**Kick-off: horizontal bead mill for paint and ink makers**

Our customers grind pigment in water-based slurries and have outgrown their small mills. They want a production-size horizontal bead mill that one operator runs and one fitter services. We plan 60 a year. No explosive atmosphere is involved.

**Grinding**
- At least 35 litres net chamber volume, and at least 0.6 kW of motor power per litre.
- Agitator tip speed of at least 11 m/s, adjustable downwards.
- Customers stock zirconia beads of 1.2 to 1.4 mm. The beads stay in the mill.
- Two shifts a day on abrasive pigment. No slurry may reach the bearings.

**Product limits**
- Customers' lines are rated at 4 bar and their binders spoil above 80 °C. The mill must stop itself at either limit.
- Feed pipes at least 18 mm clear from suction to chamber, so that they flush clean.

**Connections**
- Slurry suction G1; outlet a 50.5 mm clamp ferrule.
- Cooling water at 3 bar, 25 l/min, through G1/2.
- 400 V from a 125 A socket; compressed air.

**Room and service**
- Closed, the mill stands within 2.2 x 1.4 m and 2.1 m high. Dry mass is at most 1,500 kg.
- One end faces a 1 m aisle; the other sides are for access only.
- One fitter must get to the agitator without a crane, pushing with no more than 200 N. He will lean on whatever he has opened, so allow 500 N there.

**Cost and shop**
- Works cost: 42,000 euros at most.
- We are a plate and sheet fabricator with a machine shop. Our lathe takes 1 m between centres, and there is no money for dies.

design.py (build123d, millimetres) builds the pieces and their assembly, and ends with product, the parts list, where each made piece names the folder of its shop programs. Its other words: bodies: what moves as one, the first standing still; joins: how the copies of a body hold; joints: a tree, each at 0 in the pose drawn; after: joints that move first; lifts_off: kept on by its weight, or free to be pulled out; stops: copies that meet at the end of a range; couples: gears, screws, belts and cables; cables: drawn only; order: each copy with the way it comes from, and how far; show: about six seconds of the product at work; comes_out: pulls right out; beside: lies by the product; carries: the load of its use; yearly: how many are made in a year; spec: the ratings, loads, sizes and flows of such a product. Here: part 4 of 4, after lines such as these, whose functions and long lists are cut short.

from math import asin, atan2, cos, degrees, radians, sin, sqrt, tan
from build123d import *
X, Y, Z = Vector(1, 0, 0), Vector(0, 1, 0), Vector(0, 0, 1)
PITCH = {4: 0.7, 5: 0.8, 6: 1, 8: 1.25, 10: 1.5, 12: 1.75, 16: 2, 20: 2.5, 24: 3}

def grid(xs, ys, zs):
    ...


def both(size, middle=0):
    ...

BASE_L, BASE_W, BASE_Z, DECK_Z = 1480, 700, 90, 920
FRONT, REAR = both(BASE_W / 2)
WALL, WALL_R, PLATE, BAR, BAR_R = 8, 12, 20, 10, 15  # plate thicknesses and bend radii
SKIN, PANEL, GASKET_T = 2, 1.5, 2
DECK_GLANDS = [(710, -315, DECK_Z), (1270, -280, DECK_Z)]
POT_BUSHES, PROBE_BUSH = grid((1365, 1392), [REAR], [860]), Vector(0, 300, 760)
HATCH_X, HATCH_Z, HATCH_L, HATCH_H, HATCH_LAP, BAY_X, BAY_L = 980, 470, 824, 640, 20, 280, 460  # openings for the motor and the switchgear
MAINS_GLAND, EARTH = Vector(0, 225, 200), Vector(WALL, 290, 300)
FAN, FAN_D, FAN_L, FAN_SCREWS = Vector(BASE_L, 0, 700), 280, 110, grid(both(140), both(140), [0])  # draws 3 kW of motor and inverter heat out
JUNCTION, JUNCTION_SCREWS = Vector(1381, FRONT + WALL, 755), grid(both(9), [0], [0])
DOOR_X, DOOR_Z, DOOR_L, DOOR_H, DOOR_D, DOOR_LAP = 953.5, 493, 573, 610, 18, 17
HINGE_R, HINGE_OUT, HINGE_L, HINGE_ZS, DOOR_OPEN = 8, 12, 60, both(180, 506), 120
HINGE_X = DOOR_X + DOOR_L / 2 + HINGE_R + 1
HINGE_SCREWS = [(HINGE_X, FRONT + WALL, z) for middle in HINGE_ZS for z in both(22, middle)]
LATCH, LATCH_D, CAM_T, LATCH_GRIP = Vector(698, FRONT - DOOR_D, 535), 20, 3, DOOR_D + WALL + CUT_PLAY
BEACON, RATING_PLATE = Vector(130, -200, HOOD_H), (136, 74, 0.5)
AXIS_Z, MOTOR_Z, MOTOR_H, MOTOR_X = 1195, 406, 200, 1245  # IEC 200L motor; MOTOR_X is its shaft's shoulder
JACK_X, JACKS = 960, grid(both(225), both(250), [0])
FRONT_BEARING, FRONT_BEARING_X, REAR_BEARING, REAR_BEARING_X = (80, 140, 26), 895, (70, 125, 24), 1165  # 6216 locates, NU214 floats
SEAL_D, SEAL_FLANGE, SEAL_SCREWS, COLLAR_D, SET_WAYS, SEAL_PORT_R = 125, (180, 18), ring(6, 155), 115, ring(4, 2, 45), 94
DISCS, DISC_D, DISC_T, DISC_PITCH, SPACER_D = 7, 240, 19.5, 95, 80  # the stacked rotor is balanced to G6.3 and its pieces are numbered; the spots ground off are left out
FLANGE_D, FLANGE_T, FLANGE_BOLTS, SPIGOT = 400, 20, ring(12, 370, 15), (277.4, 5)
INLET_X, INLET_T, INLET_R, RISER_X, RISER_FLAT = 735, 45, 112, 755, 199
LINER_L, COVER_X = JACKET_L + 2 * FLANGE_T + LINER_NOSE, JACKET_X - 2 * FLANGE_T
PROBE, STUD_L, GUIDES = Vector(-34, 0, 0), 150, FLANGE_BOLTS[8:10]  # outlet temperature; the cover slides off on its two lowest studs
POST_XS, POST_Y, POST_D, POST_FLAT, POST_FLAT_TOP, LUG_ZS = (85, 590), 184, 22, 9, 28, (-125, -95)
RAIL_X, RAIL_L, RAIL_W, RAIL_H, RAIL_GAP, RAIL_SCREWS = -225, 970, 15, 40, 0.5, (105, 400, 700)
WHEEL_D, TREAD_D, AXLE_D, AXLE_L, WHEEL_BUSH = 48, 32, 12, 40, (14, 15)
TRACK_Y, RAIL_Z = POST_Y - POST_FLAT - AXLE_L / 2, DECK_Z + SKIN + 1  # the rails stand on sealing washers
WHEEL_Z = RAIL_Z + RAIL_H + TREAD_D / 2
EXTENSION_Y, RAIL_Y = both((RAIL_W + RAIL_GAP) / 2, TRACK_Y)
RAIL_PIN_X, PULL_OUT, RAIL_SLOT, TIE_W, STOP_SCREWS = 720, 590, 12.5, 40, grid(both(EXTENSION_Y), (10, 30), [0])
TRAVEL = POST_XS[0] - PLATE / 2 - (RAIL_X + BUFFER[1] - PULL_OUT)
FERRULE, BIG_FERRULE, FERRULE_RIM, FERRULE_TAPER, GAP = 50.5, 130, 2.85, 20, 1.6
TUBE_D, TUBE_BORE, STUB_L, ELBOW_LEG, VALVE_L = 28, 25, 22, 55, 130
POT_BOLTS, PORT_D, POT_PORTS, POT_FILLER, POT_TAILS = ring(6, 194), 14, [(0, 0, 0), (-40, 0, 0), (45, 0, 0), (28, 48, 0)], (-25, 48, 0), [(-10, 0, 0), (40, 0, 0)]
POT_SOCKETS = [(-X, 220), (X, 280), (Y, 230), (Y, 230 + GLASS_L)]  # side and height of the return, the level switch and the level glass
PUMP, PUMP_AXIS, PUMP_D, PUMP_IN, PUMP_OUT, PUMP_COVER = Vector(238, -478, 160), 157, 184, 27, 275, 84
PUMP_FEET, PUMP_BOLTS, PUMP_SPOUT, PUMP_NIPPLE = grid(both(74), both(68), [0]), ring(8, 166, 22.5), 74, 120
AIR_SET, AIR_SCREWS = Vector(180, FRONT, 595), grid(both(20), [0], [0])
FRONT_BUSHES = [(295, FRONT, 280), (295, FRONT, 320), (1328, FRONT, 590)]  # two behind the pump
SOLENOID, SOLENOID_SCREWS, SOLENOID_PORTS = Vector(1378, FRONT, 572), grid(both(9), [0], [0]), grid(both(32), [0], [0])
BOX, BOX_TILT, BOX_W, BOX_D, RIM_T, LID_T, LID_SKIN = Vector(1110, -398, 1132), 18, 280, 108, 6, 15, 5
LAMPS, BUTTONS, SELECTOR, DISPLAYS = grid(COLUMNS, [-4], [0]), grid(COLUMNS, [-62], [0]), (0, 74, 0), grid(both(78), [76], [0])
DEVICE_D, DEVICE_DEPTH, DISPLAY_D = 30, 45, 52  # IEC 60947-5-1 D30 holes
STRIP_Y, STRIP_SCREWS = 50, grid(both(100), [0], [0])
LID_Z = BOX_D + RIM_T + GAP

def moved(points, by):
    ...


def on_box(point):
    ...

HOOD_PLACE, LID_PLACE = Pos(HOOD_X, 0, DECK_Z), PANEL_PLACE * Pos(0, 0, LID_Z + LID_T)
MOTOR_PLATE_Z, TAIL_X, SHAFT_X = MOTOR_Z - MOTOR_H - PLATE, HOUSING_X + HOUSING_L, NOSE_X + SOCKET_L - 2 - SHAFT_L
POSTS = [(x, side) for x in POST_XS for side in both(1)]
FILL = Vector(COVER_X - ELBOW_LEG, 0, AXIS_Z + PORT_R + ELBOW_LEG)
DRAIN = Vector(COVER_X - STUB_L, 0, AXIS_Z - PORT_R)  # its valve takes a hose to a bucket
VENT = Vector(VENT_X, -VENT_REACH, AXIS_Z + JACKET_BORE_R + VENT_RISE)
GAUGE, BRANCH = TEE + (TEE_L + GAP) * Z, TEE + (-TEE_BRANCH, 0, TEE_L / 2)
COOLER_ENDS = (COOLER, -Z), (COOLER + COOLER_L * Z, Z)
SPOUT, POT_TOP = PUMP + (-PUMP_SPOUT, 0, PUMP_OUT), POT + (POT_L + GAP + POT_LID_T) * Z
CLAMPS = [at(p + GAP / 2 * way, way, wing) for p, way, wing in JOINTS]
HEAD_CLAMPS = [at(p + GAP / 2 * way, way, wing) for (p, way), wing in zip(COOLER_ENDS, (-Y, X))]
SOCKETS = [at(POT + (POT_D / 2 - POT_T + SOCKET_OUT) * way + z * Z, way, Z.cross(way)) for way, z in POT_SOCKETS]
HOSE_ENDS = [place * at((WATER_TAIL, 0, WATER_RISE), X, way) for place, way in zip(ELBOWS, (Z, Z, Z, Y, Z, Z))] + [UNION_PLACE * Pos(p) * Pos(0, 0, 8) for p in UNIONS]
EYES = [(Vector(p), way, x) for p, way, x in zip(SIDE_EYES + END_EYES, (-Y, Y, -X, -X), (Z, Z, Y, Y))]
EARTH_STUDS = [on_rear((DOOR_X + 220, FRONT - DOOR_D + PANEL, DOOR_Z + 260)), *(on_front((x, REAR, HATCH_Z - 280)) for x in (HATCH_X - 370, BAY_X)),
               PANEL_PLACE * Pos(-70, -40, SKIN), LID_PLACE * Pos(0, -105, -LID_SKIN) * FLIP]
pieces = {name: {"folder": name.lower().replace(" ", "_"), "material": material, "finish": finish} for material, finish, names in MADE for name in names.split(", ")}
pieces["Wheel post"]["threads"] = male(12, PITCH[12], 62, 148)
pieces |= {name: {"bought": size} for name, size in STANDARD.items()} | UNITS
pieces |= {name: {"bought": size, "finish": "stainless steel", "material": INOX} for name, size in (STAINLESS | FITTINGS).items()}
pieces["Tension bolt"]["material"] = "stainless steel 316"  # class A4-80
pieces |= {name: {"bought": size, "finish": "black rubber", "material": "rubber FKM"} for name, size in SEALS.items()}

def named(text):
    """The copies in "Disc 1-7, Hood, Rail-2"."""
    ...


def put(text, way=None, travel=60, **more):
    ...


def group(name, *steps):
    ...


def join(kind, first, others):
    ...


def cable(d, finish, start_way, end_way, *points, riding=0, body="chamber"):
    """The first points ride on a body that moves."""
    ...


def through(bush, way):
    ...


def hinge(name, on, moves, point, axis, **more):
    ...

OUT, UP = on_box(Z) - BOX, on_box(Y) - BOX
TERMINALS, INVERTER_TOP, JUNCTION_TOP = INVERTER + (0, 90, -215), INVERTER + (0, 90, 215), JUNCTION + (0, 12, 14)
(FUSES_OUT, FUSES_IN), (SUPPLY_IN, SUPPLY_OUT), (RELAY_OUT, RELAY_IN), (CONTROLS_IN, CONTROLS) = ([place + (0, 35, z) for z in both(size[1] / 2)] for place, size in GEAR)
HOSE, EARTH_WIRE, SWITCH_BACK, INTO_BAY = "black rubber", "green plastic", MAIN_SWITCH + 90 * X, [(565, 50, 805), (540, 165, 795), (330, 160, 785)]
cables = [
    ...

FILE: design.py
    cable(5, "grey plastic", -X, -Z, (COVER_X - 62, PROBE.X, AXIS_Z), (-250, -15, 1225), (-255, 120, 1240), (-200, 280, 1100), (-170, 310, 620), (-115, 315, 500), (-60, 305, 700),
          *through(PROBE_BUSH, X), (95, 220, 775), CONTROLS - 40 * X, riding=3),
    cable(7, "white plastic", -Z, -Z, GAUGE + (-6, -64, 78), (725, -110, 1500), (702, -215, 1200), *through(DECK_GLANDS[0], -Z), (1250, -310, 800), JUNCTION_TOP - 20 * X),
    cable(6, HOSE, -Z, -Z, HOOD_PLACE.position + BEACON - 14 * Z, (920, -250, 1300), (1010, -280, 1000), (1190, -280, 1080), *through(DECK_GLANDS[1], -Z), (1300, -295, 815), JUNCTION_TOP - 7 * X),
    cable(6, "white plastic", -Y, -Z, POT_TOP + POT_PORTS[1] + (0, -12, 70), POT_TOP + (-62, -112, -10), (1365, 385, 1400), (1365, 385, 920), *through(POT_BUSHES[0], -Y),
          (1385, 0, 868), (1388, -290, 830), JUNCTION_TOP + 7 * X),
    cable(6, "white plastic", X, -Z, (SOCKETS[1] * Pos(0, 0, 38)).position, (1600, 485, 1380), (1520, 450, 1000), (1440, 432, 930), (1395, 410, 885), *through(POT_BUSHES[1], -Y),
          (1400, 0, 868), (1400, -290, 830), JUNCTION_TOP + 20 * X),
    cable(5, "grey plastic", -X, Z, SOLENOID + (-40, -18, 52), SOLENOID + (-56, -22, 34), *through(FRONT_BUSHES[2], Y), JUNCTION + (-20, 12, -14)),

    cable(6, HOSE, -X, Z, FAN + (-FAN_L, -30, 0), (1355, -170, 680), (1395, -300, 690), JUNCTION + (20, 12, -14)),
    *[cable(1.5, colour, -OUT, -OUT, on_box((u + side, v, LID_Z + LID_T - DEVICE_DEPTH)), on_box((u + side, STRIP_Y + v / 10, SKIN + 24)))
      for u, v, _ in LAMPS + BUTTONS + DISPLAYS + [SELECTOR] for side, colour in ((-3, "red plastic"), (3, "blue plastic"))]]

SCREWS_OUT = {f"screw {k + 1}": -8640 for k in range(len(FLANGE_BOLTS))}


def closed(name, k, place, travel=45):
    """The two halves of a clamp swing shut from either side."""
    side = place.y_axis.direction
    return [put(f"{name} half-{k}", side, travel), put(f"{name}-{k}", -side, travel)]


def clamped(k, fitting, way, gasket=None):
    return [put(gasket or f"Clamp gasket-{k}", way), put(fitting, way), *closed("Clamp", k, CLAMPS[k - 1])]


def earthed(stud, k):
    return [put(name, EARTH_STUDS[k - 1].z_axis.direction, 20) for name in (stud, f"Earth lug-{k}", f"Earth nut-{k}")]


def inside(name, points, way, first=1, out=-Y, x=800):
    """Brought in through the door's opening, the hatch or the switchgear's bay."""
    return [put(f"{name}-{k}", path=[45 * way, (x - p.X - 45 * way.X) * X, (720 - p.Z - 45 * way.Z) * Z, 800 * out]) for k, p in enumerate(map(Vector, points), first)]


product = {
    "name": "Horizontal bead mill", "yearly": 60, "pieces": pieces,
    "bodies": {
        "frame": ["Floor-1"],
        "motor": named("Motor shaft, Motor key, Motor pulley, End washer-1, Lock washer-1, Pulley bolt-1"),
        "rotor": named("Spindle, Spindle pulley, Spindle key, Pulley sleeve, End washer-2, Lock washer-2, Pulley bolt-2, Front inner ring, Rear inner ring, Locknut, Seal sleeve, Set screw 1-4, "
                       "Agitator shaft, Cross pin, Disc 1-7, Spacer 1-7, Stack O-ring 1-16, Cage hub, Cage pin 1-8, Cage ring, End cap, Tension washer, Tension bolt"),
        "chamber": named("Jacket, Water spiral, Drive flange, End flange, Liner, Liner O-ring, Neck O-ring, Face O-ring 1-2, End cover, End cover screw 1-10, Guide stud 1-2, Guide nut 1-2, "
                         "Liner pin 1-4, Temperature probe, Screen, Screen screw 1-3, Hose elbow 1-2, Hose clip 1-2, Vent elbow, Vent cap, Cover elbow 1-2, Short ferrule 1-2, Valve body 1-2, "
                         "Funnel, Clamp 1-3, Clamp half 1-3, Clamp gasket 1-3, Clamp-12, Clamp half-12, Drain screen, Lug 1-4, Wheel post 1-4, Post nut 1-8, Axle screw 1-4"),
        "rails": named("Rail extension 1-2, Rail pin 1-2, Stop plate, Stop screw 1-4, Buffer 1-2"),
        "door": named("Door, Hinge leaf 1-2, Hinge nut 1-2, Latch body, Latch nut, Earth stud-1, Earth lug-1, Earth nut-1"), "latch": named("Latch handle, Latch cam, Cam screw"),
        "fill valve": named("Valve ball-1, Valve grip-1"), "drain valve": named("Valve ball-2, Valve grip-2"),
        **{f"wheel {k}": named(f"Wheel-{k}, Wheel bush {2 * k - 1}-{2 * k}") for k in range(1, 5)}, **{name: [f"Flange screw-{k + 1}"] for k, name in enumerate(SCREWS_OUT)}},
    # Mild steel is MIG welded, stainless TIG welded; earth studs are stud welded and masked.
    # Threadlocker holds the tension bolt (drawn to 40 kN), the set, screen, axle and cam screws, but no join says so
    "joins": [
        *join("weld", "Base shell", "Floor, Deck, Base front, Gear plate"), *join("weld", "Floor", "Base front, Gear plate"), *join("weld", "Deck", "Base front, Bulkhead, Gusset 1-2, Hood bar"),
        *join("weld", "Bulkhead", "Gusset 1-2"), *join("weld", "Hood", "Hood end"), *join("glue", "Hood", "Rating plate"), *join("glue", "Box lid", "Box plate"),
        *join("press", "Deck", "Cable bush 1-2"), *join("press", "Base front", "Cable bush 3-5"), *join("press", "Base shell", "Cable bush 6-8"), *join("press", "Bulkhead", "Grommet 1-2"),
        *join("press", "Bearing housing", "Rear outer ring"), *join("snap", "Bearing housing", "Circlip"), *join("weld", "Door", "Earth stud-1"), *join("weld", "Rear cover", "Earth stud-2"),
        *join("weld", "Bay cover", "Earth stud-3"), *join("weld", "Control box", "Earth stud-4"), *join("weld", "Box lid", "Lid earth stud"),
        # A meter comes with its window in it
        *join("glue", "Display-1", "Display glass-1"), *join("glue", "Display-2", "Display glass-2"),
        *join("weld", "Shelf", "Shelf back"), *join("weld", "Control box", "Box rim"),
        # The cross pin is a light drive fit, and the seal sleeve shuts it in
        *join("press", "Spindle", "Front inner ring, Rear inner ring, Cross pin"), *join("press", "Front cap", "Front lip seal"), *join("press", "Rear cap", "Rear lip seal"),
        *join("press", "Cage hub", "Cage pin 1-8"), *join("press", "Cage ring", "Cage pin 1-8"), *join("weld", "Inlet housing", "Riser"),
        *join("weld", "Jacket", "Water spiral, Drive flange, End flange, Hose elbow 1-2, Vent elbow, Lug 1-4"),
        *join("weld", "End cover", "Cover elbow 1-2, Short ferrule-2"), *join("press", "End cover", "Liner pin 1-4"), *join("weld", "Funnel", "Short ferrule-1"),
        *join("weld", "Bead trough", "Short ferrule-3"), *[j for k in range(1, 5) for j in join("press", f"Wheel-{k}", f"Wheel bush {2 * k - 1}-{2 * k}")],
        *join("weld", "Cooler shell", "Tube sheet 1-2, Water stub, Water pipe, Cooler bracket"), *join("weld", "Cooler tube-1", "Baffle 1-3"),
        *join("weld", "Water stub", "Hose elbow-3"), *join("weld", "Water pipe", "Hose elbow-4"), *join("weld", "Pot coil", "Hose elbow 5-6"),
        *join("weld", "Tube sheet-1", "Cooler tube 1-7"), *join("weld", "Tube sheet-2", "Cooler tube 1-7"),
        *[j for k in (1, 2) for j in join("weld", f"Cooler head-{k}", f"Head ferrule-{k}, Long ferrule-{k}") + join("clamp", f"Head clamp-{k}", f"Head ferrule-{k}, Tube sheet-{k}")],
        *join("weld", "Pot shell", "Pot bottom, Pot flange, Pot stand, Pot socket 1-4"), *join("weld", "Pot bottom", "Pot coil"), *join("weld", "Pot stand", "Union plate"),
        *[j for k, pair in enumerate(("Cover elbow-1, Valve body-1", "Valve body-1, Short ferrule-1", "Vent elbow, Vent cap", "Short ferrule-3, Trough cap", "Riser, Check valve",
                                      "Check valve, Tee", "Tee, Gauge", "Tee, Feed hose", "Long ferrule-2, Feed hose", "Long ferrule-1, Pump hose", "Pump, Pump hose",
                                      "Short ferrule-2, Valve body-2"))
          for j in join("clamp", f"Clamp-{k + 1}", pair)]],
    "joints": [
        hinge("motor", "frame", "motor", (MOTOR_X, 0, MOTOR_Z), X), hinge("agitator", "frame", "rotor", (FRONT_BEARING_X, 0, AXIS_Z), X),
        {"name": "rails", "type": "slide", "on": "frame", "moves": "rails", "at": (RAIL_X, 0, RAIL_Z + RAIL_H / 2), "axis": -X, "range": [0, PULL_OUT]},
        {"name": "chamber", "type": "slide", "on": "frame", "moves": "chamber", "at": (POST_XS[0], 0, WHEEL_Z), "axis": -X, "range": [0, TRAVEL],
         "after": {**SCREWS_OUT, "rails": PULL_OUT}, "lifts_off": True},
        *[{"name": name, "type": "screw", "on": "frame", "moves": name, "at": (INLET_X, u, AXIS_Z + v), "axis": X, "pitch": PITCH[10], "range": [turns, 0], "comes_out": True}
          for (name, turns), (u, v) in zip(SCREWS_OUT.items(), ((-u, v) for u, v, _ in FLANGE_BOLTS))],
        *[hinge(f"wheel {k + 1}", "chamber", f"wheel {k + 1}", (x, side * TRACK_Y, WHEEL_Z), -Y) for k, (x, side) in enumerate(POSTS)],
        hinge("fill valve", "chamber", "fill valve", FILL + (GAP + VALVE_L / 2) * Z, X, range=[0, 90], holds_by=named("Valve ball-1, Valve body-1")),
        hinge("drain valve", "chamber", "drain valve", DRAIN - (GAP + VALVE_L / 2) * X, Z, range=[0, 90], holds_by=named("Valve ball-2, Valve body-2")),
        hinge("door", "frame", "door", (HINGE_X, FRONT - HINGE_OUT, DOOR_Z), Z, range=[0, DOOR_OPEN], after={"latch": 90}),
        hinge("latch", "door", "latch", LATCH, -Y, range=[0, 90], holds_by=named("Latch handle, Latch body"))],
    "stops": [{"joint": "chamber", "at": 0, "between": named("Drive flange, Inlet housing")}, {"joint": "chamber", "at": TRAVEL, "between": named("Lug-1, Buffer-1")},
              {"joint": "rails", "at": 0, "between": named("Stop plate, Rail-1")}, {"joint": "rails", "at": PULL_OUT, "between": named("Rail pin-1, Rail-1")},
              {"joint": "door", "at": 0, "between": named("Door, Base front")}, {"joint": "door", "at": DOOR_OPEN, "between": named("Hinge leaf, Hinge base")}],

    "couples": [{"follows": "agitator", "drive": "motor", "between": named("Spindle pulley, Motor pulley"), "belt": "Belt-1"}],
    "cables": cables, "beside": ["Mains plug-1"],
    "order": [
        put("Floor"), put("Base shell", Y, 750), put("Gear plate", Z, 850), put("Deck", Z), put("Base front", -Y), put("Bulkhead, Hood bar", Z), put("Gusset 1-2", Z, 600),
        *[step for k in range(1, 5) for step in (group(f"foot{k}", put(f"Foot-{k}"), put(f"Foot nut-{k}", Z, 90)), put(f"@foot{k}", -Z, 80))],
        put("Eye bolt-1, Base gland 1-2, Spare base gland 1-3, Cable bush 3-5", -Y), put("Eye bolt-2, Cable bush 6-7", Y), put("Eye bolt 3-4, Mains gland, Cable bush-8, Grommet 1-2", -X),
        put("Cable bush 1-2", Z), *[step for k, (p, way, _) in enumerate(EYES, 1) for step in inside("Eye nut", [p], -way, k)],
        *[step for name, point, k in (("Mains gland nut", MAINS_GLAND, 1), ("Earth washer", EARTH, 1), ("Earth lug", EARTH, 6), ("Earth screw", EARTH, 1))
          for step in inside(name, [point], X, k, Y, BAY_X)],
        *inside("Junction block", [JUNCTION], Y), put("Junction screw 1-2", -Y),
        put("Inverter, Fuse switch, Power supply, Safety relay, Controller", Y, 300), put("Inverter screw 1-4, Gear screw 1-8", Y, 300), put("Mains plug", Y),
        put("Main switch", -X, 100), put("Switch screw 1-4", -X), put("Fan", X, 120), put("Fan screw 1-4", X), put("Grille", -Z, 20), put("Grille screw 1-4", -Z, 20),
        group("trough", put("Bead trough"), put("Short ferrule-3", -Z)), put("@trough", -X), put("Trough screw 1-2", -X), put("Drip tray", Z), put("Rail washer 1-6", Z),
        group("rails", put("Rail tie"), put("Rail 1-2", Z), put("Tie screw 1-2", -Z), put("Rail extension 1-2", Z), put("Rail pin-1", -Y), put("Rail pin-2", Y)),
        put("@rails", Z), *inside("Rail screw", grid(RAIL_SCREWS, both(RAIL_Y), [DECK_Z - PLATE]), -Z),
        put("Air set, Air bowl 1-2, Slide valve, Throttle", -Y), *inside("Air set screw", moved(AIR_SCREWS, AIR_SET), Y),
        put("Solenoid valve", -Y), *inside("Solenoid screw", moved(SOLENOID_SCREWS, SOLENOID), Y),
        put("Jack 1-4", Z), put("Jack nut 1-4", Z, 160), put("Jack nut 5-8", Z, 100),
        group("motor", put("Motor plate"), put("Motor, Motor shaft", Z), put("Motor washer 1-4", Z, 20), put("Motor bolt 1-4", Z, 50), put("Motor key", Z),
              put("Motor pulley", X, 130), put("End washer-1", X), put("Lock washer-1", X), put("Pulley bolt-1", X)),
        put("@motor", path=[70 * Z, 700 * Y]), *inside("Jack nut", moved(JACKS, (JACK_X, 0, MOTOR_PLATE_Z + PLATE)), Z, 9),
        group("spindle", put("Spindle"), put("Agitator shaft", -X, 100), put("Cross pin", -Y, 100), put("Front inner ring, Front outer ring", X, 500), put("Locknut", X, 480)),
        group("front cap", put("Front cap"), put("Front lip seal", -X)),
        group("rear cap", put("Rear cap"), put("Rear lip seal", X)),
        group("headstock", put("Bearing housing"), put("Circlip", X), put("@spindle", -X, 600), put("@front cap", -X, 900), put("Front cap screw 1-4", -X, 150),
              put("Rear inner ring, Rear outer ring", X, 180), put("Pulley sleeve", X, 150), put("Pedestal", X, 250), put("@rear cap", X, 150), put("Rear cap screw 1-4", X),
              put("Grease nipple 1-2", Z)),
        put("@headstock", path=[60 * X, 45 * Z, 800 * X]), put("Bulkhead screw-1, Bulkhead screw-4", path=[320 * X, 500 * Y]), put("Bulkhead screw 2-3", path=[320 * X, -500 * Y]),
        put("Pedestal screw 1-2", Z),
        # The set screws come with the seal, and are drawn tight last, through the lantern's side holes
        group("seal", put("Seal body, Seal sleeve"), put("Seal O-ring", in_place="opened"), *[put(f"Set screw-{k}", Vector(0, u, v)) for k, (u, v, _) in enumerate(SET_WAYS, 1)]),
        group("inlet", put("Inlet housing"), put("Riser", Z), put("@seal", X, 120), put("Seal screw 1-6", X)),
        put("@inlet", -X, 900), put("Housing screw 1-2, Housing screw 7-8", path=[320 * X, 500 * Y]), put("Housing screw 3-6", path=[320 * X, -500 * Y]),
        put("Spindle key", Z), put("Spindle pulley", X, 100), put("End washer-2", X), put("Lock washer-2", X), put("Pulley bolt-2", X),
        put("Belt", in_place="wound"),  # endless: looped through the deck's slot with the motor jacked up, then tightened by the jack nuts
        *[put(name, -X, 720) for k in range(1, DISCS + 1) for name in (f"Stack O-ring-{2 * k - 1}", f"Disc-{k}", f"Stack O-ring-{2 * k}", f"Spacer-{k}")],
        group("cage", put("Cage hub"), put("Cage pin 1-8", -X), put("Cage ring", -X)),
        *[put(name, -X, 150) for name in ("Stack O-ring-15", "@cage", "Stack O-ring-16", "End cap", "Tension washer", "Tension bolt")],
        group("cover", put("End cover"), put("Cover elbow 1-2, Short ferrule-2", -X), put("Liner pin 1-4, Screen", X), put("Screen screw 1-3", X, 100), put("Temperature probe", -X, 80)),
        group("chamber", put("Jacket"), put("Water spiral", X, 720), put("Drive flange", X), put("End flange", -X), put("Hose elbow 1-2, Vent elbow", Z), put("Lug 1-4", -Z),
              group("liner", put("Liner"), put("Liner O-ring, Neck O-ring", in_place="opened")), put("@liner", -X, 900), put("Face O-ring-1, Guide stud 1-2", -X), put("Face O-ring-2", X),
              put("@cover", -X, 170), put("End cover screw 1-10", -X), put("Guide nut 1-2", -X, 120),
              *[step for k, (_, side) in enumerate(POSTS, 1) for step in (
                  group(f"wheel{k}", put(f"Wheel-{k}"), put(f"Wheel bush-{2 * k - 1}", side * Y), put(f"Wheel bush-{2 * k}", -side * Y)),
                  group(f"leg{k}", put(f"Wheel post-{k}"), put(f"Post nut-{k}", Z, 80), put(f"@wheel{k}", -side * Y), put(f"Axle screw-{k}", -side * Y)), put(f"@leg{k}", -Z, 80))],
              put("Post nut 5-8", Z, 35)),
        put("@chamber", -X, 1000), put("Flange screw 1-6", path=[-110 * X, 200 * Z]), put("Flange screw 7-9", path=[-40 * X, 400 * Y]),
        put("Flange screw 10-12", path=[-40 * X, -400 * Y]),
        group("stop", put("Stop plate"), put("Buffer 1-2", X)), put("@stop", -X, 120), put("Stop screw 1-4", -X),
        group("funnel", put("Funnel"), put("Short ferrule-1", -Z)),
        *clamped(1, "Valve body-1, Valve ball-1, Valve grip-1", Z), *clamped(2, "@funnel", Z), *clamped(12, "Valve body-2, Valve ball-2, Valve grip-2", -X, "Drain screen"),
        put("Clamp gasket-3", -Y), put("Vent cap", -Y), put("Clamp half-3", Z, turn={"at": VENT, "axis": Y, "angle": 180}), put("Clamp-3", Z), *clamped(4, "Trough cap", -Z),
        *clamped(5, "Check valve", Z), *clamped(6, "Tee", Z), *clamped(7, "Gauge, Gauge plug", Z),
        group("cooler", put("Cooler tube-1"), put("Baffle-1", -Z, 200), put("Baffle-2", Z, 320), put("Baffle-3", Z, 200), put("Tube sheet-1", -Z), put("Cooler tube 2-7", Z, 600),
              put("Cooler shell", Z, 600), put("Tube sheet-2", Z), put("Water stub, Water pipe", -X), put("Hose elbow-3", -X), put("Hose elbow-4", Y), put("Cooler bracket", X),
              *[step for k, (_, way) in enumerate(COOLER_ENDS, 1) for step in (
                  group(f"head{k}", put(f"Cooler head-{k}"), put(f"Head ferrule-{k}", -way), put(f"Long ferrule-{k}", way)),
                  put(f"Head gasket-{k}", way), put(f"@head{k}", way), *closed("Head clamp", k, HEAD_CLAMPS[k - 1], 80))]),
        put("@cooler", -Y, 200), put("Bracket bolt 1-2", -X, 30),
        group("shelf", put("Shelf back"), put("Shelf", -Y)), put("@shelf", -Y), put("Shelf bolt 1-2", -Y),
        group("pump", put("Pump"), put("Pump cover bolt 1-8", -Y), put("Strainer", -X)), put("@pump", Z),
        put("Pump foot bolt 1-2", path=[24 * Z, -400 * X]), put("Pump foot bolt 3-4", path=[24 * Z, 200 * X]),
        put("Clamp gasket-8, Clamp gasket-11", -X), put("Clamp gasket-9", Z), put("Clamp gasket-10", -Z), put("Feed hose", Z - X), put("Pump hose", -Z - X),
        *[step for k in range(8, 12) for step in closed("Clamp", k, CLAMPS[k - 1])],
        group("hood", put("Hood"), put("Hood end", X), put("Rating plate", -Y), put("Beacon base, Beacon lamp", Z), put("Beacon nut", -Z)), put("@hood", X, 720), put("Hood screw 1-3", X),
        group("coil", put("Pot bottom"), put("Pot coil", Z), put("Hose elbow 5-6", -Z)),
        group("pot", put("Pot shell"), put("@coil", -Z, 280), put("Pot flange", Z), put("Pot stand", -Y), put("Union plate", Y),
              *[put(f"Pot socket-{k}", way) for k, (way, _) in enumerate(POT_SOCKETS, 1)], put("Tube fitting-1, Drain cock", -Z), put("Tube fitting-2, Water union 1-2", -X),
              put("Level switch, Union nut 1-2", X), put("Level glass", Y), put("Pot gasket", Z), put("Pot lid", Z), put("Pot bolt 1-6", Z),
              put("Pressure switch, Gas valve, Filler plug, Relief valve", Z), put("Pot gauge", Z)),
        put("@pot", Y), put("Stand screw 1-3", Y, 80), *[put(f"Hose clip-{k}", end.z_axis.direction, 30) for k, end in enumerate(HOSE_ENDS, 1)],
        put("Box arm", -Y), put("Arm screw 1-6", -Y, 25),
        group("box", put("Control box"), put("Box rim", OUT), *earthed("Earth stud-4", 4),
              put("Box gland 1-2, Spare box gland 1-3", -UP), put("Gland nut 1-5", path=[20 * UP, 150 * OUT]), put("Terminal strip", OUT, 130), put("Strip screw 1-2", -OUT)),
        put("@box", OUT), put("Box screw 1-4", OUT, 130),
        group("lid", put("Box lid"), *earthed("Lid earth stud", 5), put("Box plate", OUT),
              put("Lamp 1-6, Start button 1-2, Stop button 1-2, Selector", -OUT), put("Legend plate 1-12, Dial", OUT), put("Ring nut 1-11, Speed knob, Mushroom stop", OUT),
              put("Display-1, Display glass-1", OUT), put("Display-2, Display glass-2", OUT), put("Panel nut 1-2, Display nut 1-2", -OUT)),
        put("Lid gasket", OUT), put("@lid", OUT), put("Lid screw 1-4", OUT),
        group("door", put("Door"), *earthed("Earth stud-1", 1),
              put("Hinge base-1, Hinge leaf-1", X), put("Hinge base-2, Hinge leaf-2", X), put("Hinge nut 1-2", -X, 20), put("Latch body, Latch handle", -Y), put("Latch nut", Y),
              put("Latch cam", Y), put("Cam screw", Y)),
        put("@door", path=[30 * X, -100 * Y]), *inside("Hinge screw", HINGE_SCREWS, Y, out=Y),
        group("rear cover", put("Rear cover"), *earthed("Earth stud-2", 2)), put("@rear cover", Y),
        group("bay cover", put("Bay cover"), *earthed("Earth stud-3", 3)), put("@bay cover", Y), put("Cover screw 1-12", Y)],
    "show": [{"move": {"fill valve": 90, "latch": 90}, "seconds": 0.5}, {"move": {"fill valve": 0, "door": 100}, "seconds": 0.8}, {"light": True, "seconds": 0.2},
             {"move": {"motor": -1440}, "seconds": 1.5, "steady": True}, {"light": False, "seconds": 0.1}, {"move": SCREWS_OUT, "seconds": 0.4}, {"move": {"rails": PULL_OUT}, "seconds": 0.5},
             {"move": {"chamber": TRAVEL, **{f"wheel {k}": degrees(2 * TRAVEL / TREAD_D) for k in range(1, 5)}}, "seconds": 1.2}, {"move": {"motor": -2160}, "seconds": 1.2}],
    "carries": [{"on": ["Liner-1"], "newtons": 1600}],  # beads and paint
    "spec": {"volts": 400, "watts": 30000,
             "loads": [{"joint": "agitator", "newton_metres": 290}, {"in": "Liner-1", "bar": 4}, {"in": "Jacket-1", "bar": 4}, {"in": "Cooler shell-1", "bar": 4}, {"in": "Pot shell-1", "bar": 6}],
             "mates": [["Strainer-1", "G1"], ["Water union-1", "G1/2"]],
             "flows": [{"of": "paint", "bar": 4, "in": PUMP + (-PUMP_NIPPLE - 160, 0, PUMP_IN), "out": (FILL.X, ELBOW_LEG - 17, AXIS_Z), "bore": 0.5}]}}
